**Background**

A drives brand sells to machine builders and repair shops from a web shop, one motor to a parcel. It needs an AC servomotor with a keyed shaft, without brake or fan, for positioning axes run by its existing inverter. Damaged connectors and failed position sensors cause too many returns.

**Goals**

- 2.6 N m continuous at 3000 rpm (820 W), and 8.2 N m peak from 6 A for acceleration.
- Cogging of at most 0.1 N m, peak to peak.
- Absolute position: at least 500,000 steps a turn, over at least 3,000 turns.
- A failed position sensor can be exchanged at the machine without setting the motor up again.
- Each cable outlet turns by hand through at least 200 degrees.
- Bearing life of 20,000 h at 3000 rpm, with 500 N radial load at the middle of the shaft end.
- Arrives undamaged and clean by parcel.
- Factory cost of at most 210 euros at 20,000 a year.

**Constraints**

- Flange 96 mm square, spigot 80 j6 by 3 mm, four M6 screws on a 100 mm circle.
- Shaft end 19 k6 by 40 mm, key 6 x 6 x 32, M6 centre thread.
- At most 200 mm behind the flange face with the cables leaving sideways, 155 mm high over the connectors, and 5.2 kg.
- Inverter: 600 V link, 3 A continuous, 6 A peak; 24 V and BiSS C for the sensor. Plugs: M23 power, M17 signal.
- IP65 with plugs fitted, 40 °C ambient, winding insulation class 155.
- The maker has machining, grinding, presses, winding, painting and electronics assembly, and buys from foundries, forges, moulders, extruders, sheet-metal and heat-treatment shops, and drive-component dealers.

## Design

**What the axis asks of the motor**

1. **Loads.** The bearings' middles lie 17 and 119.5 mm behind the flange face, and the 500 N acts 20 mm ahead of it. The front bearing carries 500 × 139.5 / 102.5 = 680 N, the rear one 180 N. Peak torque puts 8.2 / 0.0095 = 863 N on the drive key.

**Torque inside a 96 mm square**

2. **Eight poles and twelve tooth coils.** A distributed winding spans a pole, 26 mm at mid-slot, and its end turns cross. A tooth coil spans one tooth pitch, 17 mm, and its ends stand only 9.1 mm off the stack. It also suits needle winding. Each tooth takes 90 turns of 0.5 mm wire, with four coils in series per phase. I estimate 97 V at 1000 rpm, so 1.9 A gives √3 × 97 × 1.9 / 104.7 = 3.05 N m cold, and about 2.7 N m at the hot shaft.

3. **The stack is the middle of the housing.** A 4 mm aluminium tube round it would still leave enough back iron, 4.7 mm, but it adds a large part and a joint in the heat's path. The cost aim settles it. 116 welded sheets of 0.5 mm form the outside, sealed by a 0.25 mm epoxy coat.

4. **A rotor in two turned-over halves.** Eight poles and twelve slots cog 24 times a turn, every 15 degrees. The halves therefore stand 7.5 degrees apart. The poles sit half of that off the key tab, so one sheet serves both packs, one of them turned over. Sixteen magnets are glued to flats under a 0.3 mm glass band, because a loose one would jam in the air gap of (54 − 52.6) / 2 = 0.7 mm.

5. **Insulation for a 600 V link.** Folded film of 0.3 mm lines each slot, and a folded separator parts the phases. Moulded formers cover the stack's ends. A cover shuts in the live links.

**Holding the shaft, and keeping water out**

6. **The front bearing locates, the rear one floats.** The shaft end then stays put as the motor warms. With a catalogue rating of 12.8 kN, the front 6204 lasts (12800 / 680)³ × 10⁶ / 180,000 = 37,000 h. A wave spring preloads the rear 6202 with 98 N, and an O-ring stops its outer ring from creeping.

7. **A hardened sleeve under the seal.** The lip runs on a pressed-on sleeve of 60 HRC, so the C45 shaft needs no hardening and a worn track can be replaced. The sleeve's nose also forms the shaft's shoulder at the flange.

8. **Two castings at the front.** With one, the tie bolts would pass through the flange, and opening the front bearing would release the stack. Instead a stator ring holds the tie bolts' heads, and the flange shield screws onto it. Once the position sensor and its coupling disc are off, rotor and flange come out together while the stator stays clamped.

**A position sensor that can be swapped**

9. **A separate module with its own bearings.** A sensor built straight onto the shaft needs setting to the poles after each exchange. Here keys tie the coupling hub to the rotor, an index pin ties the module to the rear shield, and each module is zeroed to its own pins. A plastic cross with sprung eyes takes up to 0.1 mm of offset without sliding. The winding's temperature sensor connects through a floating plug as the module goes on.

**Leads and earth**

10. **Bought swivel connectors.** Four power leads wind one turn down the elbow's neck, and three signal leads one and a half inside the encoder housing, so the outlets turn without pulling. The power leads end in a keyed plug at the winding. Paint and sealant insulate the castings, so toothed washers on bare seats and spring dowels carry the earth through. The earth lead ends on a machined face of the rear shield.

**Making 20,000 a year**

- Flange shield, stator ring, rear shield and encoder housing: A380, die-cast, then machined at fits, joints and threads. Sand casting would leave far more to machine. The process asks for draft, cored holes and even walls.
- Stator and rotor sheets: M400-50A, stamped. The die locks the rotor sheets into packs by dimples.
- Formers and winding cover: PPS-GF40, moulded. Coupling cross: PEEK, moulded. Cap: polypropylene, moulded.
- Slot liners and separators: polyester film faced with aramid paper, die-cut and folded. Labels: PET film, die-cut.
- Shaft: C45, turned, milled and ground. Seal sleeve: 100Cr6, turned, hardened and ground.
- Balancing plates: 6061-T6, turned. Coupling hub: 42CrMo4, turned, broached and milled.
- Encoder carrier: galvanised steel, stamped. Interface board: FR4.
- Bought: bearings, seal, magnets, encoder, connectors, springs, rings, pins and screws.

**Assembly and service**

1. Weld the stack, fit formers and liners, wind, link, cover and impregnate.
2. Fit pin, earth lug and sensor plug to the rear shield. Clamp the stator between it and the ring with four M5 tie bolts.
3. Build and balance the rotor. Press it into the flange shield's bearing, then add sleeve, seal, rear bearing and hub. Each press acts on the ring being fitted, never through the balls.
4. Lay in the wave spring, guide the rotor in and tighten four M5 face screws.
5. Cable encoder and board in the open and screw them into their housing. Push the cross onto the hub, then fit the module with four M4 screws.
6. Plug in and screw down the power connector, test, paint, label, and add key and cap.

To exchange the sensor, undo four screws, lever the module off at its two notches and turn the shaft until the hub's two pins lie level. Set the new encoder's pins in line with the 2 mm hole in its carrier, then push the new module on.

**Check against the brief**

- 2.6 N m at 3000 rpm: to be tested. Torque is estimated at 2.7 N m. Copper loss is 3 × 1.9² × 5.1 = 55 W cold and more when hot, so the machine's flange must carry part of the heat.
- 8.2 N m peak: to be tested, estimated at 8.3 N m. At 3000 rpm, 6 A needs √((168 + 31)² + 151²) = 250 V a phase, and the link gives 600 / √6 = 245 V. Full peak torque therefore ends just below rated speed. Whether acceleration needs it up to 3000 rpm is still to be asked of the buyer.
- Cogging: to be tested, estimated at 0.07 N m.
- Position: met, 1,048,576 steps a turn over 4096 turns, against 500,000 over 3,000.
- Sensor exchange without setting up: met for the motor, as keys and pins keep the angle to the poles. The new sensor counts its turns afresh, so the axis needs its zero taken again.
- Outlets: met singly, 270 and 230 degrees for the 200 asked. Turned toward each other on the same side, the two connectors collide. This stays open: stops closer together, but still 200 degrees apart, must be worked out with plugs fitted.
- Bearing life: met by load, 37,000 h against 20,000 h. Grease life when hot is to be tested.
- Size: met, 180 mm behind the flange (limit 200) and 138 mm high over the cap (limit 155). Turned to the rear, the signal connector reaches 205 mm.
- Mass: met, 4.6 kg of at most 5.2 kg.
- Flange, shaft, plugs and supply: met as drawn. Flange 96 mm square, spigot 80 by 3 mm, four M6 on 100 mm; shaft end 19.01 mm (k6: 19.002 to 19.015) by 40 mm, key 6 x 6 x 32, M6 thread; M23 and M17; 1.9 A of 3 A, 24 V, BiSS C.
- IP65, 40 °C ambient and insulation class: to be tested.
- Parcel: to be tested. Only the power connector has a cap, so the box must guard the signal connector and the shaft end.
- Cost: not costed; parts and labour must be summed against the 210 euros. The stack as housing, one rotor sheet for both packs, one former for both ends and die-cast housings serve it.

Two more weak spots. Only the press fits of sleeve and front bearing hold the shaft against inward thrust, so pulleys must be drawn on by the M6 thread, never hammered. The thrust these fits hold must be worked out before release. The cross bends once a turn when hot, and its endurance is to be tested.

design.py (build123d, millimetres) builds the pieces and their assembly, and ends with product, the parts list, where each made piece names the folder of its shop programs. Its other words: bodies: what moves as one, the first standing still; joins: how the copies of a body hold; joints: a tree, each at 0 in the pose drawn; holds_by: the pair that keeps a setting, or hand, or load; flexible: thin and springy; stops: copies that meet at the end of a range; cables: drawn only; order: each copy with the way it comes from, and how far; show: about six seconds of the product at work; stands: false if it is held, hung or bolted down; mounted: what a wall, door or bench holds; part_of: the larger machine; in_place: wound, tied or threaded where it sits; carries: the load of its use; yearly: how many are made in a year; spec: the ratings, loads, sizes and flows of such a product; drives: what moves each axis; tolerances: datums, sizes and fits that matter, by piece. Part 1 of 3:

FILE: design.py
"""Self-cooled AC servomotor, shaft height 48: 8 poles, 12 tooth coils, 2.6 N m at 3000 rpm, absolute encoder, no brake.

Pieces on the shaft's line are built along their own z, which points to the rear, with y up.
A station (..._AT) is a distance behind the flange face."""

from functools import cache
from math import cos, degrees, radians, sin, sqrt, tan

from build123d import *


# Body: a cross with a groove at each corner
SIDE, ARM, ARM_EDGE_R, GROOVE_R = 96, 60, 2.5, 8
HALF = SIDE / 2
RING_AT, STACK_AT, REAR_AT, ENCODER_AT, END_AT = 20, 40.5, 98.5, 138, 180
DRAFT, CORE_DRAFT, STOCK, CAST_R = 1.2, 3, 0.5, 0.8  # die-cast outsides, cores, machining stock, inside corners
LEAD_IN, EDGE_BREAK = 0.5, 0.3

# Flange to IEC 60072: spigot 80 j6, four M6 on a 100 circle
FLANGE_T, FLANGE_FLAT, FLANGE_CORNER_D, FLANGE_CORNER_Y = 8, 36, 120, 43.5
SPIGOT_D, SPIGOT_H, MOUNT_PCD, MOUNT_D, MOUNT_ROOM_D = 80, 3, 100, 6.5, 13
RECESS_D, RECESS_FLOOR_D, RECESS_FLOOR = 75, 73, 8.5
HUB_NOSE_D, HUB_STEP_D, HUB_ROOT_D, HUB_FACE, HUB_STEP = 45, 49.5, 51, 1.5, 3
EJECTOR_PCD, EJECTOR_D, EJECTOR_ANGLE = 54, 5.5, 70
FIELD_W, FIELD_DEPTH = 36, 0.5  # shallow field on both sides, behind the flange
SCREW_PCD, FACE_SCREW_ANGLE, TIE_ANGLE = 94, 61, 29
M5_CLEAR, FACE_BORE_D, FACE_SEAT, FACE_SCREW_L, TIE_L = 5.5, 10.5, 7, 25, 90
MOUNT_CHAMFER, BLEND_R = 0.4, 1.2
CONTACT_WASHER, SPOT_D = (9, 5.3, 0.6), 9.3  # toothed washers on bare seats carry the earth from casting to casting
POCKET_R, POCKET_DEPTH, RING_GROOVE_L = 4.8, 9.5, 18
TIE_SEAT = POCKET_DEPTH + STOCK
REGISTER_D, REGISTER_H, REGISTER_PLAY = 75, 3, 0.03  # flange shield in stator ring, inside a sealing land 3 wide or more
WEB_AT, SHIELD_ROOM_D, FRONT_HUB_D, FRONT_HUB_END, NECK_D = 12, 72, 55, 28, 37
WELL_PCD, WELL_D, WELL_FLOOR = 91, 7.5, 2.5
WINDING_ROOM_D, BAY_W, BAY_SPAN, RIB_W = 82.5, 28, 88, 3
RING_WAIST = (4, 10.8)  # where the ring's room widens from its register to the coil ends
DOWEL_D, DOWEL_L, DOWEL_WALL, DOWEL_DEPTH = 6, 12, 1.2, 6  # spring dowels
PIN_FIT, PIN_REAMED, PIN_DRILLED = 0.02, 0.5, 1.2  # a solid pin's seat is under size; a seat is reamed and drilled past its pin

# Rear shield: rows of z, width, height, arm width, edge radius, groove radius
REAR_ROWS = [(-0.5, 95.8, 95.8, 59.8, 2.5, 8), (11, 95.1, 95.1, 59.3, 2.8, 8), (22, 94.4, 93.5, 58.8, 3.5, 8), (33, 93.7, 90.5, 58.3, 4.5, 8.2)]
REAR_BODY_L, REAR_L = REAR_ROWS[-1][0], ENCODER_AT - REAR_AT
COLLAR_D, PAD_W = 88.5, 50
PAD_THREAD, PAD_DRILLED = 5.3, 6.1  # blind, so that the housing stays tight
REAR_FLOOR, REAR_WEB, REAR_HUB_D, REAR_HUB_FACE, REAR_HOLE_D = 29, 3.5, 43, 14, 26
FACE_THREAD, TIE_LEAD, TIE_THREAD, TIE_DRILLED = 13, 13, 23, 27
EARTH_XY, EARTH_FACE, EARTH_BOSS_D, LUG_T, WASHER_T = (22, 21), 21, 9, 0.8, 0.5
CREEP_GROOVE_Z, CREEP_GROOVE_DEPTH = 18.5, 1.3  # an O-ring keeps the floating bearing's outer ring from creeping
SENSOR_XY, PLUG_HOLE = (-27, -6), (10, 6.35)

# Encoder housing
CUP_L, CUP_FLANGE_T, CUP_D, CUP_END_D, CUP_FLOOR_T = END_AT - ENCODER_AT, 6, 76, 71, 3
CUP_PCD, CUP_ANGLES, FLUTE_ANGLES = 80, (40, 140, 220, 320), (4, 176)
FLUTE_R, FLUTE_END_R, M4_CLEAR, CUP_SEAT_Z, CUP_SCREW_L = 4.2, 6.5, 4.5, 4, 10
TOWER_TOP, TOWER_ROOT_W, LEDGE_D = 52.5, 30.4, 90
LEDGE_DRAFT = 3  # the die's halves shut on each other along the ledge's flanks
CUP_SPIGOT_D, CUP_SPIGOT_H, CUP_ROOM_D, CUP_ROOM_END_D = 72, 5, 65.5, 62
CORD, CORD_GROOVE_W, CORD_GROOVE_DEPTH, CUP_GROOVE_DEPTH, CUP_GROOVE_Z = 1.5, 2, 1.15, 1.25, -3.5  # O-rings
INDEX_ANGLE, INDEX_D, INDEX_L, INDEX_PROUD, INDEX_HOLE = 116, 4, 14, 8, 4.1  # this pin enters before coupling, plug, spigot or screws do
PRY_ANGLES, PRY_W, PRY_DEPTH, PRY_FOOT = (65, 245), 6.35, 1.2, 41  # notches to lever the module off
# Carrier, encoder and board have unevenly spaced holes, so that each goes on one way only
CARRIER_Z, CARRIER_D, CARRIER_T, CARRIER_PLAY, CARRIER_PCD, CARRIER_ANGLES = 6, 66, 1.52, 0.1, 56, (30, 150, 265)
BOARD_D, BOARD_T, BOARD_PCD, BOARD_ANGLES, BOARD_NOTCH_R, BOARD_HOLE = 59, 1.6, 49, (70, 230, 310), 6, 3.2
SPACER_AF, SPACER_L, SPACER_THREAD = 5.5, 25, 8
BOSS_D, M3_CLEAR, POST_DRILLED, POST_THREAD, CUP_DRILLED, CUP_THREAD = 7, 3.4, 9, 7.5, 8.5, 7.2

# Connectors: M23 size 1 and M17, each on a base 28 square with holes 22.6 apart
POWER_AT, POWER_Y, POWER_TURN, POWER_RANGE = 114, -5, 4, (-141, 129)
SIGNAL_AT, SIGNAL_Y, SIGNAL_TURN, SIGNAL_RANGE = 165.7, -7.7, 83, (60, 290)
BASE_W, BASE_HOLES, BASE_EAR, BASE_SCREW_L, OPENING_D, BASE_RING_D = 28, 22.6, 3.5, 8, 17, 19
POWER = dict(seam=10.5, neck=23.5, way=15, height=28.2, body=26.4, front=23, tail=15.8, barrel=23, mouth=44.5, collar=24, bore=20.5, floor=30)
SIGNAL = dict(seam=10, neck=19.5, way=11, height=21.3, body=20.5, front=23, tail=11.5, barrel=17, mouth=39.5, collar=20, bore=15, floor=37)
INSERT_BACK, INSERT_RIM, PIN_D, PIN_L = 14, 1.5, 2, 29
PIN_PLACES = [(0, 0), *[(6 * cos(radians(a)), 6 * sin(radians(a))) for a in (18, 90, 162)]]  # earth, U, V, W
CAP_D, CAP_L, CAP_END_T, CAP_RIB_D, CAP_RIB_L, CAP_RIBS, CAP_BEAD, CAP_LUG = 26.8, 23, 2, 28, 5, 30, 0.33, 30

# Stator
# Each phase has four coils in series, 5.1 ohm and 20 mH. In star they give 97 V at 1000 rpm and, hot, 2.8 N m at 1.9 A and 8.4 N m at 6 A.
SHEET, TEETH, BORE_D, TOOTH_W, SHOE, YOKE, SLOT_MOUTH, SLOT_R = 0.5, 12, 54, 6.8, 28, 38, 2.5, 0.75
STACK_L, STACK_COAT = REAR_AT - STACK_AT, 0.25  # the welded stack is sealed by a coat that bridges its sheets
SHEET_OUTLINE = (SIDE - 2 * STACK_COAT, SIDE - 2 * STACK_COAT, ARM - 2 * STACK_COAT, ARM_EDGE_R - STACK_COAT, GROOVE_R + STACK_COAT)
STATOR_SHEETS, STACK_MID, TOOTH_ANGLE = round(STACK_L / SHEET), (STACK_AT + REAR_AT) / 2, 180 / TEETH
WELD_W, WELD_DEPTH = 3, 1  # a groove in the middle of each side sinks the stack's seams
FORMER_D, FORMER_T, FORMER_DRAFT, CHEEK_T, CHEEK_W, PEG_PCD, PEG_D, PEG_L = 80.8, 2.5, 0.6, 1.1, 10, 84, 2.5, 3
PEG_PLAY = 0.3  # in the stack's holes: room for the former's shrinkage to vary
# Liner and separator overlap at the slot's mouth: 3 along the film from wire to iron there, and 4 over the cuffs
LINER_T, LINER_R, LINER_PLAY, LINER_LIP, CUFF, SEPARATOR_W, SEPARATOR_FOOT = 0.3, 0.4, 0.05, 3, 1.2, 1.8, 0.75
LINER_L = STACK_L + 2 * (FORMER_T + CUFF)
COIL_IN, COIL_OUT, COIL_BUILD_IN, COIL_BUILD_OUT, COIL_END, COIL_R = 28.75, 37.4, 2.7, 5, 4.2, 1.2  # a winding needle passes between two coils
SADDLE_H, SADDLE_W = CUFF + COIL_R, 5
COIL_WINDOW = (TOOTH_W + 2 * (LINER_T + LINER_PLAY) + 0.1, LINER_L + 2 * COIL_R)
COIL_TIP = STACK_MID + COIL_WINDOW[1] / 2 + COIL_END
# The winding cover shuts the live links in, and keeps the other leads off the rotor
COVER_D, COVER_T, COVER_ROOM, COVER_PILOT_D, COVER_PILOT_L, GUARD_D, GUARD_H = 79.6, 1.2, 3.5, 53.6, 2.5, 44.6, 4.5
COVER_TOP = COVER_ROOM + COVER_T
SENSOR_ANGLE, SENSOR_R, SENSOR_SIZE, SENSOR_WALL = 165, 31, (3, 7, 2), 1
STAR_ANGLE, STAR_R, STAR_SIZE = 195, 30.2, (4, 8, 3)
TERMINAL, TERMINAL_FOOT, WINDING_PLUG, WINDING_PLUG_DEPTH = (11, 8.5, 11), 27, (8, 6.3, 19), 7  # under the power connector's opening

# Rotor
POLES, ROTOR_L, ROTOR_D, ROTOR_FLAT, ROTOR_BORE, LIGHT_PCD, LIGHT_D = 8, 56, 50.5, 23, 24, 35, 6
PACK_PLAY, TAB_W, TAB_H, TAB_PLAY, TAB_WAY_DEPTH, TAB_RELIEF_D = 0.04, 4, 1.5, 0.04, 1.8, 1  # the packs slide on, keyed and bonded
DIMPLE_PCD, DIMPLE_D, DIMPLE_H = 41, 2, 0.3  # the die locks each sheet into the next
MAGNET_W, MAGNET_D, MAGNET_L, BAND_T = 17.5, 52, 27.7, 0.3  # this width takes out the cogging's second harmonic, which the skew leaves
SKEW = 7.5  # between the rotor's halves, half a period of the cogging
PLATE_D, PLATE_T, PLATE_HUB_D, PLATE_L, PLATE_RECESS_D, PLATE_RECESS = 50, 3, 32, 8, 44, 0.5
ROTOR_AT, ROTOR_SHEETS = STACK_MID - ROTOR_L / 2, round(ROTOR_L / SHEET)

# Shaft: end to DIN 748, key to DIN 6885 A, centre hole to DIN 332 D M6
END_D, END_L, KEY_W, KEY_L, KEY_DEPTH = 19, 40, 6, 32, 3.5
KEYWAY_W = KEY_W - 0.03  # P9
CENTRE_THREAD, CENTRE_DRILL, CENTRE_BORE, CENTRE_DEPTH, CENTRE_MOUTH, REAR_CENTRE = 16, 21, 6.4, 5, 9.6, 4
# The sleeve's nose is the shoulder in the flange's plane; it bears on the front bearing's inner ring, and that on the shaft's collar
SEAL_D, SEAL_W, SLEEVE_D, SLEEVE_NOSE_D, SLEEVE_STEP, SEAT_AT = 40, 6, 25, 23, 1.5, 0.5
PULLER_D, PULLER_AT, PULLER_W = 22.8, 6.5, 2  # groove behind the seal's lip
BOND_PLAY = 0.02  # the locating bearing's outer ring is bonded against its shoulder
FRONT_BEARING, FRONT_BEARING_AT = (20, 28.6, 29.2, 47, 14), 10  # 6204: bore, inner ring, outer ring, outside, width
REAR_BEARING, REAR_BEARING_AT = (15, 21.4, 22, 35, 11), 114  # 6202
FRONT_BEARING_END, REAR_BEARING_END = FRONT_BEARING_AT + FRONT_BEARING[4], REAR_BEARING_AT + REAR_BEARING[4]
ROTOR_CLIP, BORE_CLIP = (22.9, 1.3, 1.2), (49.5, 1.85, 1.75)  # DIN 471 and DIN 472: groove, its width, ring
COLLAR_SHAFT_D, STUB_D, STUB_AT, SHAFT_END_AT, RELIEF_W, RELIEF = 27.5, 10, 125.5, 132.5, 2, 0.2
K5, PRESS, S6 = 0.01, 0.025, 0.045  # over size of shaft end and bearing seats, of press fits and of the rotor's seat
SEAT_BAND = [-0.008, 0.001]  # on the size as drawn: k5 under the front bearing and the sleeve, whose fits hold the shaft against thrust
SPRING_GAP, SPRING_T, SPRING_SET = 2, 0.46, 0.2
SLEEVE_L = FRONT_BEARING_AT
HUB_KEY_W, HUB_KEY_L, HUB_KEY_DEPTH, HUB_KEY_AT = 3, 6, 1.8, STUB_AT + 0.2  # DIN 6885 A, in line with the other two keyways
ROTOR_CLIP_AT = ROTOR_AT + ROTOR_L + PLATE_L + 0.3  # room for the stack's length to vary by half a sheet
ROTOR_SEAT = (ROTOR_AT - PLATE_L, ROTOR_CLIP_AT + 3.7)
# Each step of the shaft: diameter, from, to
SHAFT_STEPS = [(END_D + K5, -END_L, SEAT_AT), (FRONT_BEARING[0] + K5, SEAT_AT, FRONT_BEARING_END), (COLLAR_SHAFT_D, FRONT_BEARING_END, ROTOR_SEAT[0]),
               (ROTOR_BORE + S6, *ROTOR_SEAT), (20, ROTOR_SEAT[1], REAR_BEARING_AT), (REAR_BEARING[0] + K5, REAR_BEARING_AT, STUB_AT), (STUB_D + PRESS, STUB_AT, SHAFT_END_AT)]
SHAFT_RELIEFS = [(END_D, SEAT_AT - RELIEF_W), (FRONT_BEARING[0], FRONT_BEARING_END - RELIEF_W), (ROTOR_BORE, ROTOR_SEAT[0]), (REAR_BEARING[0], REAR_BEARING_AT), (STUB_D, STUB_AT)]

# Cross coupling and encoder
# The keys tie the hub's pins to the poles, and each module is zeroed to its own pins, so that modules can be exchanged.
COUPLING_D, HUB_L, TONGUE_W, TONGUE_H, HUB_KEYWAY_R = 24, 7, 6.5, 2.5, 6.4
DRIVE_PCD, DRIVE_PIN_D, DRIVE_PIN_L, DRIVE_PIN_DEPTH, DRIVE_TIP = 18, 3, 10, 5, 1.5
CROSS_D, CROSS_L, CROSS_BORE, CROSS_COLLAR, BLADE_T, BLADE_L, BLADE_GAP = 38, 4, 8, 0.5, 1.2, 13.5, 1.2
EYE_D, EYE_BORE, EYE_SLIT, FUNNEL_D, FUNNEL_L = 5.4, 2.92, 1, 4.3, 1.2
EYE_BAND = [-0.045, 0.045]  # the widest eye still grips its pin when hot
CROSS_AT, END_ROOM = STUB_AT + HUB_L + TONGUE_H + CROSS_COLLAR, 1.4  # room for the lengths of stack and castings to vary
ENCODER_D, ENCODER_L, ENCODER_PILOT, ENCODER_PCD, ENCODER_ANGLES, ENCODER_SHAFT_D = 36.5, 19, 23, 30, (100, 200, 290), 6
MARK_XY, MARK_D = (0, 21), 2  # with the drive key on top, the encoder's pins are set in line with this hole
CARRIER_AT = ENCODER_AT + CARRIER_Z
BOARD_AT = CARRIER_AT + CARRIER_T + SPACER_L
SOCKET, SOCKET_L, PLUG_NOSE, PLUG_DEPTH, PLUG_TAIL, PLUG_FLOAT, BARB = (8, 6), 8, (3.2, 5), 4, 4, 0.35, 0.5  # the sensor's panel connectors
PLUG_AT = REAR_AT + REAR_FLOOR
HEADER_PITCH, TOP_ENTRY, SIDE_ENTRY, HEADER_WALL, HEADER_DEPTH, LEAD_PLUG_L = 1.25, (3.2, 4.2), (3.5, 5.5), 0.5, 3, 4.5  # thickness, and length along the plug
HEADERS = {"Signal": ((SIGNAL_Y, 23), 6, SIDE_ENTRY), "Encoder": ((23.5, 1), 8, TOP_ENTRY), "Sensor": ((-24, 0), 2, TOP_ENTRY)}  # place in the housing, poles, kind
OUTLET_ANGLE, OUTLET_R, OUTLET_Z, OUTLET_W = 335, ENCODER_D / 2 + 1.7, 6.5, 7  # where the encoder's lead leaves it

# Labels
LABEL_R = 1
FILM, RATING_LABEL, RATING_AT, NOTICE_D, NOTICE_AT, WARNING_W, WARNING_AT, WARNING_Z = 0.15, (28, 41), 56, 20, 19, 19, 113, -5.5


def polar(r, angle):
    return (r * cos(radians(angle)), r * sin(radians(angle)))


def circle_of(pcd, angles):
    return [polar(pcd / 2, a) for a in angles]


def quarters(first):
    return [first + 90 * k for k in range(4)]


def base_holes(u, v):
    return [(u + a * BASE_HOLES / 2, v + b * BASE_HOLES / 2) for a, b in ((-1, -1), (1, -1), (1, 1), (-1, 1))]


MOUNT_XY = circle_of(MOUNT_PCD, quarters(45))
FACE_SCREW_XY = circle_of(SCREW_PCD, quarters(FACE_SCREW_ANGLE))
TIE_XY = circle_of(SCREW_PCD, quarters(TIE_ANGLE))
DOWEL_XY = FACE_SCREW_XY[::2]
CUP_XY, CARRIER_XY, BOARD_XY = circle_of(CUP_PCD, CUP_ANGLES), circle_of(CARRIER_PCD, CARRIER_ANGLES), circle_of(BOARD_PCD, BOARD_ANGLES)
ENCODER_XY, INDEX_XY = circle_of(ENCODER_PCD, ENCODER_ANGLES), polar(CUP_PCD / 2, INDEX_ANGLE)
HUB_PIN_XY, ENCODER_PIN_XY, PEG_XY = circle_of(DRIVE_PCD, (0, 180)), circle_of(DRIVE_PCD, (90, 270)), circle_of(PEG_PCD, (0, 180))
POLE_ANGLES = [SKEW / 2 + 360 / POLES * k for k in range(POLES)]
LIGHT_XY, DIMPLE_XY = circle_of(LIGHT_PCD, POLE_ANGLES), circle_of(DIMPLE_PCD, quarters(SKEW / 2 + 180 / POLES))
POWER_XZ, SIGNAL_XZ = (POWER_Y, POWER_AT - REAR_AT), (SIGNAL_Y, SIGNAL_AT - ENCODER_AT)
UP = (Align.CENTER, Align.CENTER, Align.MIN)


def level(z, way=1):
    """A plane across the piece, facing up z or down it; y stays y."""
    return Plane((0, 0, z), x_dir=(way, 0, 0), z_dir=(0, 0, way))


def roof(y):
    """A plane on top of a housing; its second coordinate is the piece's -z."""
    return Plane((0, y, 0), x_dir=(1, 0, 0), z_dir=(0, 1, 0))


def turned(points, radius=0, corners=()):
    """A solid of revolution through (r, z), with the listed corners rounded."""
    with BuildPart(mode=Mode.PRIVATE) as body:
        with BuildSketch(Plane.XZ) as section:
            with BuildLine():
                Polyline(*points, close=True)
            make_face()
            if corners:
                fillet([section.vertices().sort_by_distance((*points[k], 0))[0] for k in corners], radius)
        revolve(axis=Axis.Z)
    return body.part


def pins(places, d, start, end, draft=CORE_DRAFT, tip_r=0):
    """Tapered pins or holes along z, d across at start."""
    tip = d / 2 - abs(end - start) * tan(radians(draft))
    return [Pos(x, y) * turned([(0, start), (d / 2, start), (tip, end), (0, end)], tip_r, (2,) if tip_r else ()) for x, y in places]


def drilled(places, d, start, end, thread=0, thread_end=0):
    """Drilled holes along z with a 140 degree point, tapped from start to thread_end."""
    point = end + (d / 2) * tan(radians(20)) * (1 if end > start else -1)
    mouth = [(thread / 2, start), (thread / 2, thread_end), (d / 2, thread_end)] if thread else [(d / 2, start)]
    return [Pos(x, y) * turned([(0, start), *mouth, (d / 2, end), (0, point)]) for x, y in places]


# Outlines that several pieces share

def cross_outline(width=SIDE, height=SIDE, arm=ARM, edge_r=ARM_EDGE_R, groove_r=GROOVE_R):
    with BuildSketch(mode=Mode.PRIVATE) as cross:
        Rectangle(width, arm)
        Rectangle(arm, height)
        fillet([v for v in cross.vertices() if max(abs(v.X), abs(v.Y)) < arm / 2 + 0.1], groove_r)
        fillet([v for v in cross.vertices() if abs(v.X) > width / 2 - 0.1 or abs(v.Y) > height / 2 - 0.1], edge_r)
    return cross.sketch


def flange_outline():
    """A square whose sides curve in toward the corners, which lie on a circle."""
    near, far, flat = sqrt((FLANGE_CORNER_D / 2) ** 2 - FLANGE_CORNER_Y ** 2), FLANGE_CORNER_Y, FLANGE_FLAT / 2
    with BuildSketch(mode=Mode.PRIVATE) as flange:
        with BuildLine():
            for a in quarters(0):
                p = [Vector(xy).rotate(Axis.Z, a) for xy in ((HALF, -flat), (HALF, flat), (far, near), (near, far), (flat, HALF))]
                Line(p[0], p[1])
                TangentArc(p[1], p[2], tangent=p[1] - p[0])
                RadiusArc(p[2], p[3], -FLANGE_CORNER_D / 2)
                TangentArc(p[4], p[3], tangent=Vector(1, 0).rotate(Axis.Z, a))
        make_face()
        fillet([v for v in flange.vertices() if min(abs(v.X), abs(v.Y)) > ARM / 2], 3)
    return flange.sketch


def room_outline(d, width=BAY_W, pad=0):
    """The round room for the winding, with a bay in each arm of the cross; the top one is lower by pad."""
    with BuildSketch(mode=Mode.PRIVATE) as room:
        Circle(d / 2)
        RectangleRounded(BAY_SPAN, width, 2.5)
        with Locations((0, -pad / 2)):
            RectangleRounded(width, BAY_SPAN - pad, 2.5)
        fillet([v for v in room.vertices() if abs(Vector(v).length - d / 2) < 0.01], 1.5)
    return room.sketch


def side_fields(seam, end):
    """The shallow fields on both sides, open at the seam between flange shield and stator ring."""
    floor = HALF - (RING_AT + STOCK) * tan(radians(DRAFT)) - FIELD_DEPTH
    with BuildPart(mode=Mode.PRIVATE) as fields:
        with BuildSketch(level(seam, 1 if end > seam else -1)):
            with GridLocations(2 * floor + 6, 0, 2, 1):
                Rectangle(6, FIELD_W)
        extrude(amount=abs(end - seam), taper=DRAFT)
    return fields.part


def floor_edges(piece, z):
    return piece.edges().filter_by_position(Axis.Z, z - 0.01, z + 0.01).filter_by(Plane.XY)


def ribs(hub_d, room_d, root, top, first):
    """Four drafted ribs from a bearing hub to the wall."""
    with BuildPart(mode=Mode.PRIVATE) as star:
        with BuildSketch(level(root, 1 if top > root else -1)):
            with PolarLocations((hub_d + room_d) / 4, 4, first):
                Rectangle((room_d - hub_d) / 2 + 3, RIB_W + 0.6)
        extrude(amount=abs(top - root), taper=CORE_DRAFT)
    return star.part


def six_lobe(across):
    """The socket of a six-lobe screw."""
    with BuildSketch(mode=Mode.PRIVATE) as socket:
        Circle(across / 2)
        with PolarLocations(0.56 * across, 6):
            Circle(0.2 * across, mode=Mode.SUBTRACT)
    return socket.sketch


# Housings: each as it leaves the die, then as machined

@cache
def cast_flange_shield():
    rear, seat_r = RING_AT + STOCK, FRONT_BEARING[3] / 2
    nose, tail, seal_floor = -SPIGOT_H - STOCK, rear + REGISTER_H, HUB_FACE + SEAL_W
    with BuildPart() as casting:
        with BuildSketch(level(-STOCK)):
            add(flange_outline())
        extrude(amount=rear + STOCK, taper=DRAFT)
        with BuildSketch(level(rear, -1)):  # corner grooves, with room for the mounting screws' heads
            with PolarLocations(0, 4):
                with Locations((ARM / 2 - 0.45, ARM / 2 - 0.45)):
                    RectangleRounded(30, 30, GROOVE_R, align=Align.MIN)
        extrude(amount=rear - FLANGE_T, taper=DRAFT, mode=Mode.SUBTRACT)
        fillet([e for e in casting.edges().filter_by_position(Axis.Z, FLANGE_T - 0.01, rear + 0.01) if abs((e @ 0).Z - (e @ 1).Z) > 5 and max(abs(e.center().X), abs(e.center().Y)) > HALF - 3], ARM_EDGE_R)
        fillet([e for e in floor_edges(casting, FLANGE_T) if abs(e.center().X) + abs(e.center().Y) < ARM + 12], BLEND_R)
        add(pins(MOUNT_XY, MOUNT_ROOM_D + 0.8, rear, FLANGE_T, DRAFT, 0.5), mode=Mode.SUBTRACT)
        add(side_fields(rear, FLANGE_T), mode=Mode.SUBTRACT)
        add(turned([(0, nose), (SPIGOT_D / 2 + STOCK, nose), (SPIGOT_D / 2 + 0.7, -STOCK), (0, -STOCK)]))
        add(turned([(0, rear), (REGISTER_D / 2 + 0.7, rear), (REGISTER_D / 2 + STOCK, tail), (0, tail)]))
        # Room behind the web, with the bearing hub and its ribs
        with BuildSketch(level(tail, -1)):
            add(room_outline(SHIELD_ROOM_D))
        extrude(amount=tail - WEB_AT, taper=CORE_DRAFT, mode=Mode.SUBTRACT)
        add(pins([(0, 0)], FRONT_HUB_D + 1.5, WEB_AT, FRONT_HUB_END + STOCK, 2.5))
        add(ribs(FRONT_HUB_D, SHIELD_ROOM_D, WEB_AT, RING_AT - 1, 45))
        fillet(floor_edges(casting, WEB_AT), CAST_R)
        with BuildSketch(level(WEB_AT + 1, -1)):  # the bays go on behind the flange face
            RectangleRounded(BAY_SPAN - 1.4, BAY_W - 1.4, 2.2)
            RectangleRounded(BAY_W - 1.4, BAY_SPAN - 1.4, 2.2)
            Circle(RECESS_D / 2 + 2.2, mode=Mode.SUBTRACT)
        extrude(amount=WEB_AT - 3, taper=3.5, mode=Mode.SUBTRACT)
        fillet(floor_edges(casting, 4), CAST_R)
        # Recess round the seal hub, and the cored bore
        add(turned([(0, nose), (RECESS_D / 2, nose), (RECESS_FLOOR_D / 2, RECESS_FLOOR), (HUB_ROOT_D / 2, RECESS_FLOOR), (HUB_STEP_D / 2, HUB_STEP),
                    (HUB_NOSE_D / 2 + 0.2, HUB_STEP), (HUB_NOSE_D / 2, HUB_FACE - STOCK), (SEAL_D / 2 - 0.35, HUB_FACE - STOCK), (SEAL_D / 2 - 0.75, seal_floor - STOCK),
                    (NECK_D / 2 - 0.4, seal_floor - STOCK), (NECK_D / 2 - 0.7, FRONT_BEARING_AT + STOCK), (seat_r - 1, FRONT_BEARING_AT + STOCK),
                    (seat_r - 0.3, FRONT_HUB_END + STOCK), (0, FRONT_HUB_END + STOCK)], 0.8, (2, 3, 4, 8, 11)), mode=Mode.SUBTRACT)
        # Ejector pads, and the notches that their pins leave in the hub
        ejectors = circle_of(EJECTOR_PCD, quarters(EJECTOR_ANGLE))
        add(pins(ejectors, EJECTOR_D + 1, RECESS_FLOOR + 0.5, RECESS_FLOOR - 1, 10))
        add(pins(ejectors, EJECTOR_D + 1, HUB_FACE, RECESS_FLOOR - 1, 4), mode=Mode.SUBTRACT)
        add(pins(ejectors, EJECTOR_D - 1.7, RECESS_FLOOR - 1, RECESS_FLOOR - 0.4, 10), mode=Mode.SUBTRACT)
        # Cored holes; blind ones lighten the corners, outside the sealing land, and are painted
        add(pins(circle_of(WELL_PCD, quarters(TIE_ANGLE)), WELL_D, rear, WELL_FLOOR, tip_r=CAST_R), mode=Mode.SUBTRACT)
        add(pins(MOUNT_XY, MOUNT_D - 0.7, -STOCK, FLANGE_T - 1.5), mode=Mode.SUBTRACT)
        add(pins(FACE_SCREW_XY, FACE_BORE_D - 0.7, -STOCK, FACE_SEAT - STOCK), mode=Mode.SUBTRACT)
        add(pins(circle_of(WELL_PCD + 1, quarters(FACE_SCREW_ANGLE)), WELL_D + 1, rear, FACE_SEAT + 3, tip_r=CAST_R), mode=Mode.SUBTRACT)
    return casting.part


# Turned faces of the flange shield as (r, z): from the rear, and from the front
SHIELD_REGISTER = [(REGISTER_D / 2 - 4, RING_AT + REGISTER_H), ((REGISTER_D - REGISTER_PLAY) / 2 - LEAD_IN, RING_AT + REGISTER_H),
                   ((REGISTER_D - REGISTER_PLAY) / 2, RING_AT + REGISTER_H - LEAD_IN), ((REGISTER_D - REGISTER_PLAY) / 2, RING_AT), (FLANGE_CORNER_D / 2 + 2, RING_AT)]
FRONT_SEAT_R = (FRONT_BEARING[3] + BOND_PLAY) / 2
SHIELD_SEAT = [(FRONT_HUB_D / 2 + 1.5, FRONT_HUB_END), (FRONT_SEAT_R + LEAD_IN, FRONT_HUB_END), (FRONT_SEAT_R, FRONT_HUB_END - LEAD_IN),
               (FRONT_SEAT_R, FRONT_BEARING_AT), (NECK_D / 2, FRONT_BEARING_AT), (NECK_D / 2, HUB_FACE + SEAL_W - 1)]
SHIELD_FACE = [(RECESS_D / 2 - 1, -SPIGOT_H), (SPIGOT_D / 2 - LEAD_IN, -SPIGOT_H), (SPIGOT_D / 2, LEAD_IN - SPIGOT_H), (SPIGOT_D / 2, 0), (FLANGE_CORNER_D / 2 + 2, 0)]
SHIELD_RECESS_RIM = [(SPIGOT_D / 2 - 1, -SPIGOT_H), (RECESS_D / 2 + EDGE_BREAK, -SPIGOT_H), (RECESS_D / 2 - 1, 1 + EDGE_BREAK - SPIGOT_H)]
SHIELD_SEAL_BORE = [(HUB_NOSE_D / 2 + 1, HUB_FACE), (SEAL_D / 2 + LEAD_IN, HUB_FACE), (SEAL_D / 2, HUB_FACE + 1), (SEAL_D / 2, HUB_FACE + SEAL_W), (NECK_D / 2 - 1, HUB_FACE + SEAL_W)]


def outside_cut(profile, z):
    """What the lathe takes off beyond an outside profile, out to z."""
    return turned([*profile, (profile[-1][0], z), (profile[0][0], z)])


def inside_cut(profile, z):
    """What the lathe takes out of a bore whose mouth lies toward z."""
    return turned([*profile, (0, profile[-1][1]), (0, z), (profile[0][0], z)])


def make_flange_shield():
    with BuildPart() as shield:
        add(cast_flange_shield())
        add([outside_cut(SHIELD_REGISTER, 30), inside_cut(SHIELD_SEAT, 30), outside_cut(SHIELD_FACE, -5), inside_cut(SHIELD_SEAL_BORE, -5)], mode=Mode.SUBTRACT)
        add(inside_cut(SHIELD_RECESS_RIM[1:], -5), mode=Mode.SUBTRACT)
        chamfer(shield.faces().filter_by(Plane.XY).filter_by_position(Axis.Z, -0.01, 0.01)[0].outer_wire().edges(), EDGE_BREAK)
        with Locations((0, 0, FRONT_BEARING_END)):
            Cylinder(BORE_CLIP[0] / 2, BORE_CLIP[1], align=UP, mode=Mode.SUBTRACT)
        with Locations(*MOUNT_XY):
            Cylinder(MOUNT_D / 2, FLANGE_T + 1, align=UP, mode=Mode.SUBTRACT)
            Cone(MOUNT_D / 2 + MOUNT_CHAMFER, MOUNT_D / 2, MOUNT_CHAMFER, align=UP, mode=Mode.SUBTRACT)
        with Locations(Plane((0, 0, 0), z_dir=(0, 0, -1), x_dir=(1, 0, 0))):
            with Locations(*[(x, -y) for x, y in FACE_SCREW_XY]):
                CounterBoreHole(M5_CLEAR / 2, FACE_BORE_D / 2, FACE_SEAT, RING_AT + 1)
        with Locations(*FACE_SCREW_XY):
            Cone(FACE_BORE_D / 2 + EDGE_BREAK, FACE_BORE_D / 2, EDGE_BREAK, align=UP, mode=Mode.SUBTRACT)
    return shield.part


RING_L = STACK_AT - RING_AT
RING_REGISTER = [(REGISTER_D / 2 + 1.5, 0), (REGISTER_D / 2 + LEAD_IN, 0), (REGISTER_D / 2, LEAD_IN), (REGISTER_D / 2, REGISTER_H + 1), (REGISTER_D / 2 - 1.5, REGISTER_H + 1)]


@cache
def cast_stator_ring():
    rear = RING_L + STOCK
    with BuildPart() as casting:
        with BuildSketch(level(rear, -1)):
            add(cross_outline())
        extrude(amount=rear + STOCK, taper=DRAFT)
        add(pins(MOUNT_XY, MOUNT_ROOM_D + 0.8, -STOCK, RING_GROOVE_L, DRAFT, BLEND_R), mode=Mode.SUBTRACT)
        add(side_fields(-STOCK, POCKET_DEPTH), mode=Mode.SUBTRACT)
        # Pockets for the tie bolts' heads
        with BuildSketch(level(-STOCK)):
            with PolarLocations(0, 4):
                with Locations((TIE_XY[0][0] - POCKET_R - 0.3, TIE_XY[0][1] - POCKET_R - 0.3)):
                    RectangleRounded(22, 22, POCKET_R, align=Align.MIN)
        extrude(amount=POCKET_DEPTH + STOCK, taper=2, mode=Mode.SUBTRACT)
        # Room for the coil ends, and cored holes
        add(turned([(0, -STOCK), (REGISTER_D / 2 - 0.75, -STOCK), (REGISTER_D / 2 - STOCK, RING_WAIST[0]), (WINDING_ROOM_D / 2 - 0.55, RING_WAIST[1]), (WINDING_ROOM_D / 2, rear), (0, rear)],
                   1.5, (2, 3)), mode=Mode.SUBTRACT)
        with BuildSketch(level(rear, -1)):
            with PolarLocations(0, 2, 0, 180):
                RectangleRounded(BAY_SPAN, BAY_W, 2.5)
        extrude(amount=rear + STOCK, taper=CORE_DRAFT, mode=Mode.SUBTRACT)
        add(pins(TIE_XY, M5_CLEAR - 0.5, rear, POCKET_DEPTH + 1.5, tip_r=CAST_R), mode=Mode.SUBTRACT)
        add(pins(FACE_SCREW_XY, 3.8, -STOCK, 10, tip_r=CAST_R) + pins(FACE_SCREW_XY, 3.8, rear, 11.5, tip_r=CAST_R), mode=Mode.SUBTRACT)
    return casting.part


def make_stator_ring():
    with BuildPart() as ring:
        add(cast_stator_ring())
        with Locations((0, 0, 0)):
            Box(2 * SIDE, 2 * SIDE, RING_L, align=UP, mode=Mode.INTERSECT)
        add(inside_cut(RING_REGISTER, -1), mode=Mode.SUBTRACT)
        add(drilled(TIE_XY, M5_CLEAR, RING_L, POCKET_DEPTH - 1), mode=Mode.SUBTRACT)
        with Locations(*TIE_XY):
            Cylinder(SPOT_D / 2, TIE_SEAT, align=UP, mode=Mode.SUBTRACT)
        add(drilled(FACE_SCREW_XY, 4.2, 0, RING_L + 1, 5, FACE_THREAD), mode=Mode.SUBTRACT)
        add(pin_seats(DOWEL_XY, DOWEL_D, RING_L, -1, DOWEL_DEPTH), mode=Mode.SUBTRACT)
    return ring.part


def pin_seats(places, d, face, way, depth):
    """Drilled, chamfered and reamed."""
    r, reamed = d / 2, face + way * (depth + PIN_REAMED)
    seats = [Pos(x, y) * turned([(0, face), (r + 0.3, face), (r, face + way * 0.3), (r, reamed), (0, reamed)]) for x, y in places]
    return seats + drilled(places, round(d) - 0.2, face, face + way * (depth + PIN_DRILLED))


REAR_SEAT_END = REAR_BEARING_END + SPRING_GAP - REAR_AT


@cache
def cast_rear_shield():
    end, seat_r, back = REAR_L + STOCK, REAR_BEARING[3] / 2, REAR_FLOOR + REAR_WEB
    with BuildPart() as casting:
        for z, *sizes in REAR_ROWS:
            with BuildSketch(level(z)):
                add(cross_outline(*sizes))
        loft()
        fillet(floor_edges(casting, REAR_BODY_L), BLEND_R)
        with BuildSketch(level(-STOCK)):  # pad for the power connector
            with Locations((0, HALF + 1)):
                Rectangle(PAD_W + 1, 10, align=(Align.CENTER, Align.MAX))
        extrude(amount=REAR_BODY_L + STOCK, taper=DRAFT)
        add(pins([(0, 0)], COLLAR_D + 0.5, REAR_BODY_L - BLEND_R, end, 2))
        # Room for the coil ends, bearing hub, ribs and earth boss
        with BuildSketch(level(-STOCK)):
            add(room_outline(WINDING_ROOM_D, BAY_W + 5, 2.7))
        extrude(amount=REAR_FLOOR + STOCK, taper=CORE_DRAFT, mode=Mode.SUBTRACT)
        add(pins([(0, 0)], REAR_HUB_D + 1.3, REAR_FLOOR, REAR_HUB_FACE - STOCK, 2.5))
        add(ribs(REAR_HUB_D, WINDING_ROOM_D - 2, REAR_FLOOR, EARTH_FACE + 1, 45))
        add(pins([EARTH_XY], EARTH_BOSS_D + 0.8, REAR_FLOOR, EARTH_FACE - STOCK))
        fillet(floor_edges(casting, REAR_FLOOR), CAST_R)
        add(turned([(0, 0), (seat_r - 0.3, 0), (seat_r - 0.3, REAR_HUB_FACE - STOCK), (seat_r - 0.9, REAR_SEAT_END - STOCK), (REAR_HOLE_D / 2 + 0.4, REAR_SEAT_END - STOCK), (REAR_HOLE_D / 2, back),
                    (CUP_SPIGOT_D / 2 - 0.8, back), (CUP_SPIGOT_D / 2 - 0.35, end), (0, end)], 0.8, (3, 6)), mode=Mode.SUBTRACT)
        # Cored holes
        add(pins(TIE_XY, 7.4, -STOCK, TIE_LEAD, 2.5) + pins(TIE_XY, 3.8, TIE_LEAD, TIE_DRILLED, 2.6), mode=Mode.SUBTRACT)
        add(pins(DOWEL_XY, DOWEL_D - 0.6, -STOCK, 26, 2, CAST_R) + pins(FACE_SCREW_XY[1::2], 7.4, -STOCK, REAR_FLOOR - 1, 2, CAST_R), mode=Mode.SUBTRACT)
    return casting.part


def make_rear_shield():
    with BuildPart() as shield:
        add(cast_rear_shield())
        Box(2 * SIDE, SIDE, REAR_L, align=UP, mode=Mode.INTERSECT)
        add([inside_cut(REAR_SEAT, 0), inside_cut(REAR_REGISTER, REAR_L + 1)], mode=Mode.SUBTRACT)
        add(drilled(TIE_XY, 4.2, TIE_LEAD, TIE_DRILLED, 5, TIE_THREAD), mode=Mode.SUBTRACT)
        add(pin_seats(DOWEL_XY, DOWEL_D, 0, 1, DOWEL_DEPTH) + pin_seats([INDEX_XY], INDEX_D - PIN_FIT, REAR_L, -1, INDEX_L - INDEX_PROUD), mode=Mode.SUBTRACT)
        with Locations((0, 0, CREEP_GROOVE_Z)):
            Cylinder(REAR_BEARING[3] / 2 + CREEP_GROOVE_DEPTH, CORD_GROOVE_W, align=UP, mode=Mode.SUBTRACT)
        with Locations(EARTH_XY):  # a bare face for the earth lug
            Cylinder(EARTH_BOSS_D / 2 + STOCK, EARTH_FACE, align=UP, mode=Mode.SUBTRACT)
        add(drilled(CUP_XY, 3.3, REAR_L, REAR_L - CUP_DRILLED, 4, REAR_L - CUP_THREAD), mode=Mode.SUBTRACT)
        add(drilled([EARTH_XY], 4, EARTH_FACE, REAR_FLOOR + REAR_WEB + 1), mode=Mode.SUBTRACT)
        with BuildSketch(level(REAR_FLOOR - 1)):
            with Locations(SENSOR_XY):
                SlotOverall(*PLUG_HOLE, rotation=90)
        extrude(amount=REAR_WEB + 2, mode=Mode.SUBTRACT)
        x, z = POWER_XZ
        with Locations(roof(HALF)):
            with Locations((x, -z)):
                Hole(OPENING_D / 2, 13)
            with Locations(*base_holes(x, -z)):
                CounterBoreHole(2.5 / 2, 3 / 2, PAD_THREAD, PAD_DRILLED)
    return shield.part


REAR_SEAT = [(REAR_HUB_D / 2 + 1.5, REAR_HUB_FACE), (REAR_BEARING[3] / 2 + LEAD_IN, REAR_HUB_FACE), (REAR_BEARING[3] / 2, REAR_HUB_FACE + LEAD_IN),
             (REAR_BEARING[3] / 2, REAR_SEAT_END), (REAR_HOLE_D / 2 - 0.5, REAR_SEAT_END)]
REAR_REGISTER = [(COLLAR_D / 2 + 2, REAR_L), (CUP_SPIGOT_D / 2 + LEAD_IN, REAR_L), (CUP_SPIGOT_D / 2, REAR_L - 1), (CUP_SPIGOT_D / 2, REAR_L - CUP_SPIGOT_H - 0.8),
                 (CUP_SPIGOT_D / 2 - 1.5, REAR_L - CUP_SPIGOT_H - 0.8)]
TOWER_FRONT, CUP_FLOOR = SIGNAL_XZ[1] - BASE_W / 2, CUP_L - CUP_FLOOR_T


def cup_room():
    return turned([(0, -CUP_SPIGOT_H - STOCK), (CUP_ROOM_D / 2, -CUP_SPIGOT_H - STOCK), (CUP_ROOM_END_D / 2, CUP_FLOOR), (0, CUP_FLOOR)], 1.5, (2,))


def tower_core():
    return roof(TOWER_TOP + 1).location * pins([(SIGNAL_Y, -SIGNAL_XZ[1])], OPENING_D + 0.5, 0, -26, 2.5)[0]


def tower_plan():
    ledge = TOWER_FRONT + STOCK
    flare = ledge * (tan(radians(LEDGE_DRAFT)) - tan(radians(DRAFT)))
    with BuildSketch(mode=Mode.PRIVATE) as plan:
        with Locations((SIGNAL_Y, STOCK)):
            Trapezoid(TOWER_ROOT_W, ledge + BASE_W + 0.1, 90 - DRAFT, rotation=180, align=(Align.CENTER, Align.MIN))
            Trapezoid(TOWER_ROOT_W + 2 * flare, ledge, 90 - LEDGE_DRAFT, rotation=180, align=(Align.CENTER, Align.MIN))
        fillet(plan.vertices().group_by(Axis.Y)[0], 2)
    return plan.sketch


@cache
def cast_encoder_housing():
    nose = -CUP_SPIGOT_H - STOCK
    with BuildPart() as casting:
        add(turned([(0, nose), (CUP_SPIGOT_D / 2 + 0.4, nose), (CUP_SPIGOT_D / 2 + 0.7, -STOCK), (COLLAR_D / 2 + 0.2, -STOCK), (COLLAR_D / 2 - 0.05, CUP_FLANGE_T),
                    (CUP_D / 2, CUP_FLANGE_T), (CUP_END_D / 2, CUP_L), (0, CUP_L)], 1.2, (5, 6)))
        for a in (*CUP_ANGLES, *FLUTE_ANGLES):
            add(Pos(*polar(CUP_PCD / 2, a)) * turned([(0, CUP_FLANGE_T), (FLUTE_R, CUP_FLANGE_T), (FLUTE_END_R, CUP_L + 1), (0, CUP_L + 1)]), mode=Mode.SUBTRACT)
        with BuildSketch(level(CUP_FLANGE_T + 0.5, -1)):  # seats for the screws
            for a in CUP_ANGLES:
                with Locations(polar(CUP_PCD / 2 + 3, a)):
                    SlotCenterToCenter(6, 2 * FLUTE_R - 0.2, rotation=a)
        extrude(amount=CUP_FLANGE_T + 0.5 - CUP_SEAT_Z, taper=CORE_DRAFT, mode=Mode.SUBTRACT)
        # Tower for the signal connector, and the ledge in front of it
        with BuildPart():
            with BuildSketch(roof(TOWER_TOP + STOCK)):
                add(tower_plan())
            extrude(amount=-30)
            add(turned([(COLLAR_D / 2 + 0.3, -1), (SIDE, -1), (SIDE, TOWER_FRONT), (LEDGE_D / 2, TOWER_FRONT)]), mode=Mode.SUBTRACT)
        # Room, and posts for the carrier
        with BuildPart(mode=Mode.SUBTRACT):
            add(cup_room())
            with BuildSketch(level(CUP_FLOOR, -1)):
                for a in (180 - a for a in CARRIER_ANGLES):  # seen from the floor
                    with Locations(polar(CARRIER_PCD / 2 + 4, a)):
                        SlotCenterToCenter(8, BOSS_D + 1.8, rotation=a)
            extrude(amount=CUP_FLOOR - CARRIER_Z - CARRIER_T + STOCK, taper=1.8, mode=Mode.SUBTRACT)
        add(tower_core(), mode=Mode.SUBTRACT)
        with BuildPart(mode=Mode.SUBTRACT) as hollow:  # in the ledge
            with BuildSketch(level(-STOCK)):
                SlotArc(CenterArc((0, 0), CUP_PCD / 2 - 0.3, 86, 21), 4.6)
            extrude(amount=TOWER_FRONT + 2.5, taper=2.5)
            fillet(hollow.edges().group_by(Axis.Z)[-1], CAST_R)
        add(pins([INDEX_XY], INDEX_HOLE - 0.4, -STOCK, TOWER_FRONT + 2, 1.5, CAST_R), mode=Mode.SUBTRACT)
    return casting.part


CUP_SPIGOT = [(CUP_ROOM_D / 2 - 1, -CUP_SPIGOT_H), ((CUP_SPIGOT_D - REGISTER_PLAY) / 2 - LEAD_IN, -CUP_SPIGOT_H), ((CUP_SPIGOT_D - REGISTER_PLAY) / 2, LEAD_IN - CUP_SPIGOT_H),
              ((CUP_SPIGOT_D - REGISTER_PLAY) / 2, 0), (COLLAR_D / 2 + 2, 0)]
CUP_SEAT_R = (CARRIER_D + CARRIER_PLAY) / 2
CUP_SEAT = [(CUP_SEAT_R + LEAD_IN, -CUP_SPIGOT_H - 0.2), (CUP_SEAT_R, 0.3 - CUP_SPIGOT_H), (CUP_SEAT_R, CARRIER_Z + CARRIER_T), (CARRIER_PCD / 2 - 5, CARRIER_Z + CARRIER_T)]
CUP_GROOVE_D = CUP_SPIGOT_D - 2 * CUP_GROOVE_DEPTH


def make_encoder_housing():
    x, z = SIGNAL_XZ
    with BuildPart() as housing:
        add(cast_encoder_housing())
        add([outside_cut(CUP_SPIGOT, -7), inside_cut(CUP_SEAT, -7)], mode=Mode.SUBTRACT)
        with BuildSketch(level(CUP_GROOVE_Z)):
            Circle(CUP_SPIGOT_D / 2 + 1)
            Circle(CUP_GROOVE_D / 2, mode=Mode.SUBTRACT)
        extrude(amount=CORD_GROOVE_W, mode=Mode.SUBTRACT)
        add(drilled(CUP_XY, M4_CLEAR, 0, CUP_SEAT_Z + 0.3), mode=Mode.SUBTRACT)
        add(drilled([INDEX_XY], INDEX_HOLE, 0, INDEX_PROUD + 1), mode=Mode.SUBTRACT)
        with Locations(INDEX_XY):
            Cone(INDEX_HOLE / 2 + LEAD_IN, INDEX_HOLE / 2, LEAD_IN, align=UP, mode=Mode.SUBTRACT)
        with BuildSketch():
            for a in PRY_ANGLES:
                with Locations(polar(PRY_FOOT + PRY_W, a)):
                    SlotOverall(2 * PRY_W, PRY_W, rotation=a)
        extrude(amount=PRY_DEPTH, mode=Mode.SUBTRACT)
        seat = CARRIER_Z + CARRIER_T
        add(drilled(CARRIER_XY, 2.5, seat, seat + POST_DRILLED, 3, seat + POST_THREAD), mode=Mode.SUBTRACT)
        with Locations(roof(TOWER_TOP)):
            Box(SIDE, 3 * SIDE, 3, align=UP, mode=Mode.SUBTRACT)
        add([roof(TOWER_TOP).location * hole for hole in drilled(base_holes(x, -z), 2.5, 0, -POST_DRILLED, 3, -POST_THREAD)], mode=Mode.SUBTRACT)
    return housing.part


# Stator

def beside_tooth(u, v):
    """A point of the slot on +x: u along the tooth above it, v from that tooth's middle."""
    a = radians(TOOTH_ANGLE)
    return (u * cos(a) + v * sin(a), u * sin(a) - v * cos(a))


def slot_points():
    """Half a slot as (x, y, radius), from the bore to the middle of the slot's bottom."""
    lip = beside_tooth(SHOE, (SHOE * sin(radians(TOOTH_ANGLE)) - SLOT_MOUTH / 2) / cos(radians(TOOTH_ANGLE)))
    return [(BORE_D / 2 - 1.5, SLOT_MOUTH / 2, 0), (*lip, 0.3), (*beside_tooth(SHOE, TOOTH_W / 2), SLOT_R), (*beside_tooth(YOKE, TOOTH_W / 2), SLOT_R), (YOKE / cos(radians(TOOTH_ANGLE)), 0, SLOT_R)]


def slot_outline():
    half = slot_points()
    corners = half + [(x, -y, r) for x, y, r in half[-2::-1]]
    with BuildSketch(mode=Mode.PRIVATE) as slot:
        Polygon(*[c[:2] for c in corners[::-1]], align=None)
        for x, y, r in corners:
            if r:
                fillet(slot.vertices().sort_by_distance((x, y, 0))[0], r)
    return slot.sketch


def weld_groove():
    """In the side toward +x, as (x, y, radius)."""
    side = SHEET_OUTLINE[0] / 2
    return [(side, -WELD_W / 2, 0), (side - WELD_DEPTH, 0, SLOT_R), (side, WELD_W / 2, 0)]

def sheet_outline():
    with BuildSketch(mode=Mode.PRIVATE) as groove:
        Polygon(*[c[:2] for c in weld_groove()[::-1]], align=None)
        fillet(groove.vertices().sort_by(Axis.X)[0], SLOT_R)
    with BuildSketch(mode=Mode.PRIVATE) as sheet:
        add(cross_outline(*SHEET_OUTLINE))
        with PolarLocations(0, 4):
            add(groove.sketch, mode=Mode.SUBTRACT)
    return sheet.sketch


def make_stator_lamination():
    with BuildPart() as sheet:
        with BuildSketch():
            add(sheet_outline())
            Circle(BORE_D / 2, mode=Mode.SUBTRACT)
            with PolarLocations(0, TEETH):
                add(slot_outline(), mode=Mode.SUBTRACT)
            for places, d in ((TIE_XY, M5_CLEAR), (FACE_SCREW_XY, DOWEL_D), (PEG_XY, PEG_D)):
                with Locations(*places):
                    Circle(d / 2, mode=Mode.SUBTRACT)
        extrude(amount=SHEET)
    return sheet.part


def make_stack_coat():
    with BuildPart() as coat:
        with BuildSketch():
            add(cross_outline())
            add(sheet_outline(), mode=Mode.SUBTRACT)
        extrude(amount=STACK_L)
    return coat.part


def make_coil_former():
    """A ring wall carries the twelve teeth; two pegs locate it on the stack."""
    height, r = FORMER_T + SADDLE_H + COIL_END, FORMER_D / 2
    with BuildPart() as former:
        with BuildSketch():
            Circle(r)
        extrude(amount=height, taper=FORMER_DRAFT)
        with BuildSketch(level(FORMER_T)):
            RegularPolygon(YOKE + 0.05, TEETH, major_radius=False)
        extrude(amount=height - FORMER_T, taper=-FORMER_DRAFT, mode=Mode.SUBTRACT)
        add(pins([(0, 0)], BORE_D - 0.1, FORMER_T, 0, FORMER_DRAFT), mode=Mode.SUBTRACT)
        with BuildSketch():
            with PolarLocations(0, TEETH):
                add(slot_outline())
        extrude(amount=FORMER_T, taper=-FORMER_DRAFT, mode=Mode.SUBTRACT)
        with BuildSketch(level(FORMER_T)):  # saddles under the coil ends
            with PolarLocations((SHOE + YOKE) / 2, TEETH, TOOTH_ANGLE):
                Rectangle(YOKE - SHOE + 1, SADDLE_W)
        extrude(amount=SADDLE_H, taper=FORMER_DRAFT)
        with BuildSketch(level(FORMER_T)):  # cheeks that keep the turns in
            with PolarLocations(BORE_D / 2 - 0.05 + CHEEK_T / 2, TEETH, TOOTH_ANGLE):
                Rectangle(CHEEK_T, CHEEK_W)
        extrude(amount=height - FORMER_T, taper=FORMER_DRAFT)
        with BuildSketch():  # the saddles are cored from below
            with PolarLocations((SHOE + YOKE) / 2 + 0.5, TEETH, TOOTH_ANGLE):
                SlotOverall(YOKE - SHOE - 1.5, SADDLE_W - 2.6)
        extrude(amount=FORMER_T + SADDLE_H - 1.5, taper=2, mode=Mode.SUBTRACT)
        with BuildSketch():  # lugs for the pegs
            with PolarLocations((PEG_PCD + FORMER_D) / 4 + 0.4, 2):
                Rectangle((PEG_PCD - FORMER_D) / 2 + 1.8, 3 * PEG_D)
        extrude(amount=FORMER_T, taper=FORMER_DRAFT)
        add(pins(PEG_XY, PEG_D - PEG_PLAY, 0, -PEG_L, 1, LEAD_IN))
    return former.part


def both_sides(half):
    return half + [(x, -y) for x, y in half[::-1] if y]


def liner_points():
    """The middle of the film, which lines the slot and both shoes."""
    gap = LINER_PLAY + LINER_T / 2
    wall = TOOTH_W / 2 + gap
    return both_sides([beside_tooth(SHOE + gap, TOOTH_W / 2 + LINER_LIP), beside_tooth(SHOE + gap, wall), beside_tooth(YOKE - gap, wall), ((YOKE - gap) / cos(radians(TOOTH_ANGLE)), 0)])


def separator_points():
    """The middle of the film: two feet that lap the liner's lips, and a fold that runs up between the two phases to the slot's floor."""
    a, u, y = radians(TOOTH_ANGLE), SHOE + LINER_PLAY + 1.5 * LINER_T + 0.03, (SEPARATOR_W - LINER_T) / 2
    return both_sides([beside_tooth(u, TOOTH_W / 2 + SEPARATOR_FOOT), ((u - y * sin(a)) / cos(a), y), (YOKE / cos(a) - 2 * LINER_T - 2 * LINER_PLAY, y)])


def folded_film(points):
    with BuildPart(mode=Mode.PRIVATE) as film:
        with BuildSketch():
            with BuildLine():
                FilletPolyline(*points, radius=LINER_R + LINER_T / 2)
            trace(line_width=LINER_T)
        extrude(amount=LINER_L, dir=(0, 0, 1))
    return film.part


def make_slot_liner():
    return folded_film(liner_points())


def make_slot_separator():
    return folded_film(separator_points())


def make_coil():
    """Ninety turns round the tooth on +x, about the middle of the stack."""
    width, length = COIL_WINDOW
    with BuildPart() as coil:
        for u, build in ((COIL_IN, COIL_BUILD_IN), (COIL_OUT, COIL_BUILD_OUT)):
            with BuildSketch(Plane.YZ.offset(u)):
                RectangleRounded(width + 2 * build, length + 2 * COIL_END, COIL_R + build)
        loft(ruled=True)
        with BuildSketch(Plane.YZ):
            RectangleRounded(width, length, COIL_R)
        extrude(amount=YOKE, mode=Mode.SUBTRACT)
    return coil.part


def make_winding_cover():
    """It stands on the rear former's wall, centred by the cheeks and clocked by a lug between two of them."""
    r, pilot, guard, t, lean = COVER_D / 2, COVER_PILOT_D / 2, GUARD_D / 2, COVER_T, 0.1
    width, height, depth = TERMINAL
    with BuildPart() as cover:
        add(turned([(r, 0), (r - lean, COVER_TOP), (guard + t + lean, COVER_TOP), (guard + t, COVER_TOP + GUARD_H), (guard + lean, COVER_TOP + GUARD_H), (guard, COVER_ROOM),
                    (pilot - t - lean, COVER_ROOM), (pilot - t, -COVER_PILOT_L), (pilot - LEAD_IN, -COVER_PILOT_L), (pilot, LEAD_IN - COVER_PILOT_L), (pilot + lean, COVER_ROOM),
                    (r - t - lean, COVER_ROOM), (r - t + lean, 0)], 0.3, (2, 6, 10, 11)))
        with BuildSketch(level(COVER_ROOM, -1)):
            with Locations((0, -pilot - 0.3)):
                Rectangle(4.2, 1.6)
        extrude(amount=COVER_ROOM + COVER_PILOT_L - LEAD_IN, taper=1)
        # A cup that reaches down to one coil's end, and walls the sensor off from it
        cup = Pos(*polar(SENSOR_R, SENSOR_ANGLE)) * Rot(0, 0, SENSOR_ANGLE)
        with BuildSketch():
            with Locations(cup):
                RectangleRounded(*[size + 2 * SENSOR_WALL + 0.2 for size in SENSOR_SIZE[:2]], SENSOR_WALL + 0.3)
        extrude(amount=COVER_ROOM, taper=-1)
        with BuildSketch(level(SENSOR_WALL)):
            with Locations(cup):
                RectangleRounded(*[size + 0.2 for size in SENSOR_SIZE[:2]], 0.3)
        extrude(amount=COVER_TOP - SENSOR_WALL, taper=-1, mode=Mode.SUBTRACT)
        # Cradle for the winding's socket, over a window for its tails
        with BuildSketch(level(COVER_TOP)):
            with Locations((POWER_Y, TERMINAL_FOOT + depth / 2 - t)):
                Rectangle(width + 2 * t + 0.1, depth + 0.1)
            with Locations((POWER_Y, TERMINAL_FOOT + depth / 2)):
                Rectangle(width + 0.1, depth + 0.1, mode=Mode.SUBTRACT)
        extrude(amount=height / 2 - 1, taper=1)
        with BuildSketch(level(COVER_ROOM)):
            with Locations((POWER_Y, TERMINAL_FOOT + depth / 2 - 1)):
                RectangleRounded(width - 2, 4, 1)
        extrude(amount=t, taper=-1, mode=Mode.SUBTRACT)
    return cover.part


def keyed(width, height, key=1.5):
    """The section of a plug that goes in one way only."""
    with BuildSketch(mode=Mode.PRIVATE) as section:
        Rectangle(width, height)
        chamfer(section.vertices().group_by(Axis.Y)[-1], key)
    return section.sketch


def make_winding_socket():
    """Its mouth faces z."""
    floor = TERMINAL[2] - WINDING_PLUG_DEPTH
    with BuildPart() as socket:
        add(make_block(*TERMINAL))
        with BuildSketch(level(floor)):
            add(keyed(WINDING_PLUG[0] + 0.1, WINDING_PLUG[1] + 0.1))
        extrude(amount=WINDING_PLUG_DEPTH, mode=Mode.SUBTRACT)
        with Locations((0, 0, floor + 1)):  # windows for the plug's catches
            Box(TERMINAL[0], 3.2, 3.05, align=UP, mode=Mode.SUBTRACT)
        chamfer(socket.faces().sort_by(Axis.Z)[-1].inner_wires()[0].edges(), LEAD_IN)
    return socket.part


def make_winding_plug():
    with BuildPart() as plug:
        with BuildSketch():
            add(keyed(*WINDING_PLUG[:2]))
        extrude(amount=WINDING_PLUG[2])
        add(barbs(WINDING_PLUG[0], -4, BARB).mirror(Plane.XY))
    return plug.part


def make_block(*sizes):
    """The plain outside of a small bought part, standing on z = 0."""
    with BuildPart() as block:
        Box(*sizes, align=UP)
        chamfer(block.edges().filter_by(Axis.Z), 0.4)
    return block.part


def make_earth_lug():
    with BuildPart() as lug:
        with BuildSketch():
            Circle(4)
            with Locations((7, 0)):
                Rectangle(10, 3.6)
            Circle(4.3 / 2, mode=Mode.SUBTRACT)
        extrude(amount=LUG_T)
        with Locations((9.5, 0, 0)):
            Box(5, 3.6, 3.2, align=UP)
    return lug.part


# Rotor

# Each keyway: width, height of its floor above the axis, from, to. The packs' one runs out at the end of their seat
KEYWAYS = [(KEYWAY_W, END_D / 2 - KEY_DEPTH, -(END_L + KEY_L) / 2, -(END_L - KEY_L) / 2),
           (TAB_W + TAB_PLAY, ROTOR_BORE / 2 - TAB_WAY_DEPTH, ROTOR_AT - TAB_W / 2 - 0.5, ROTOR_SEAT[1] + TAB_W - 0.5),
           (HUB_KEY_W - 0.02, STUB_D / 2 - HUB_KEY_DEPTH, HUB_KEY_AT, HUB_KEY_AT + HUB_KEY_L)]


def shaft_chamfer(z):
    return {-END_L: 1, SEAT_AT: 0.3}.get(z, LEAD_IN)
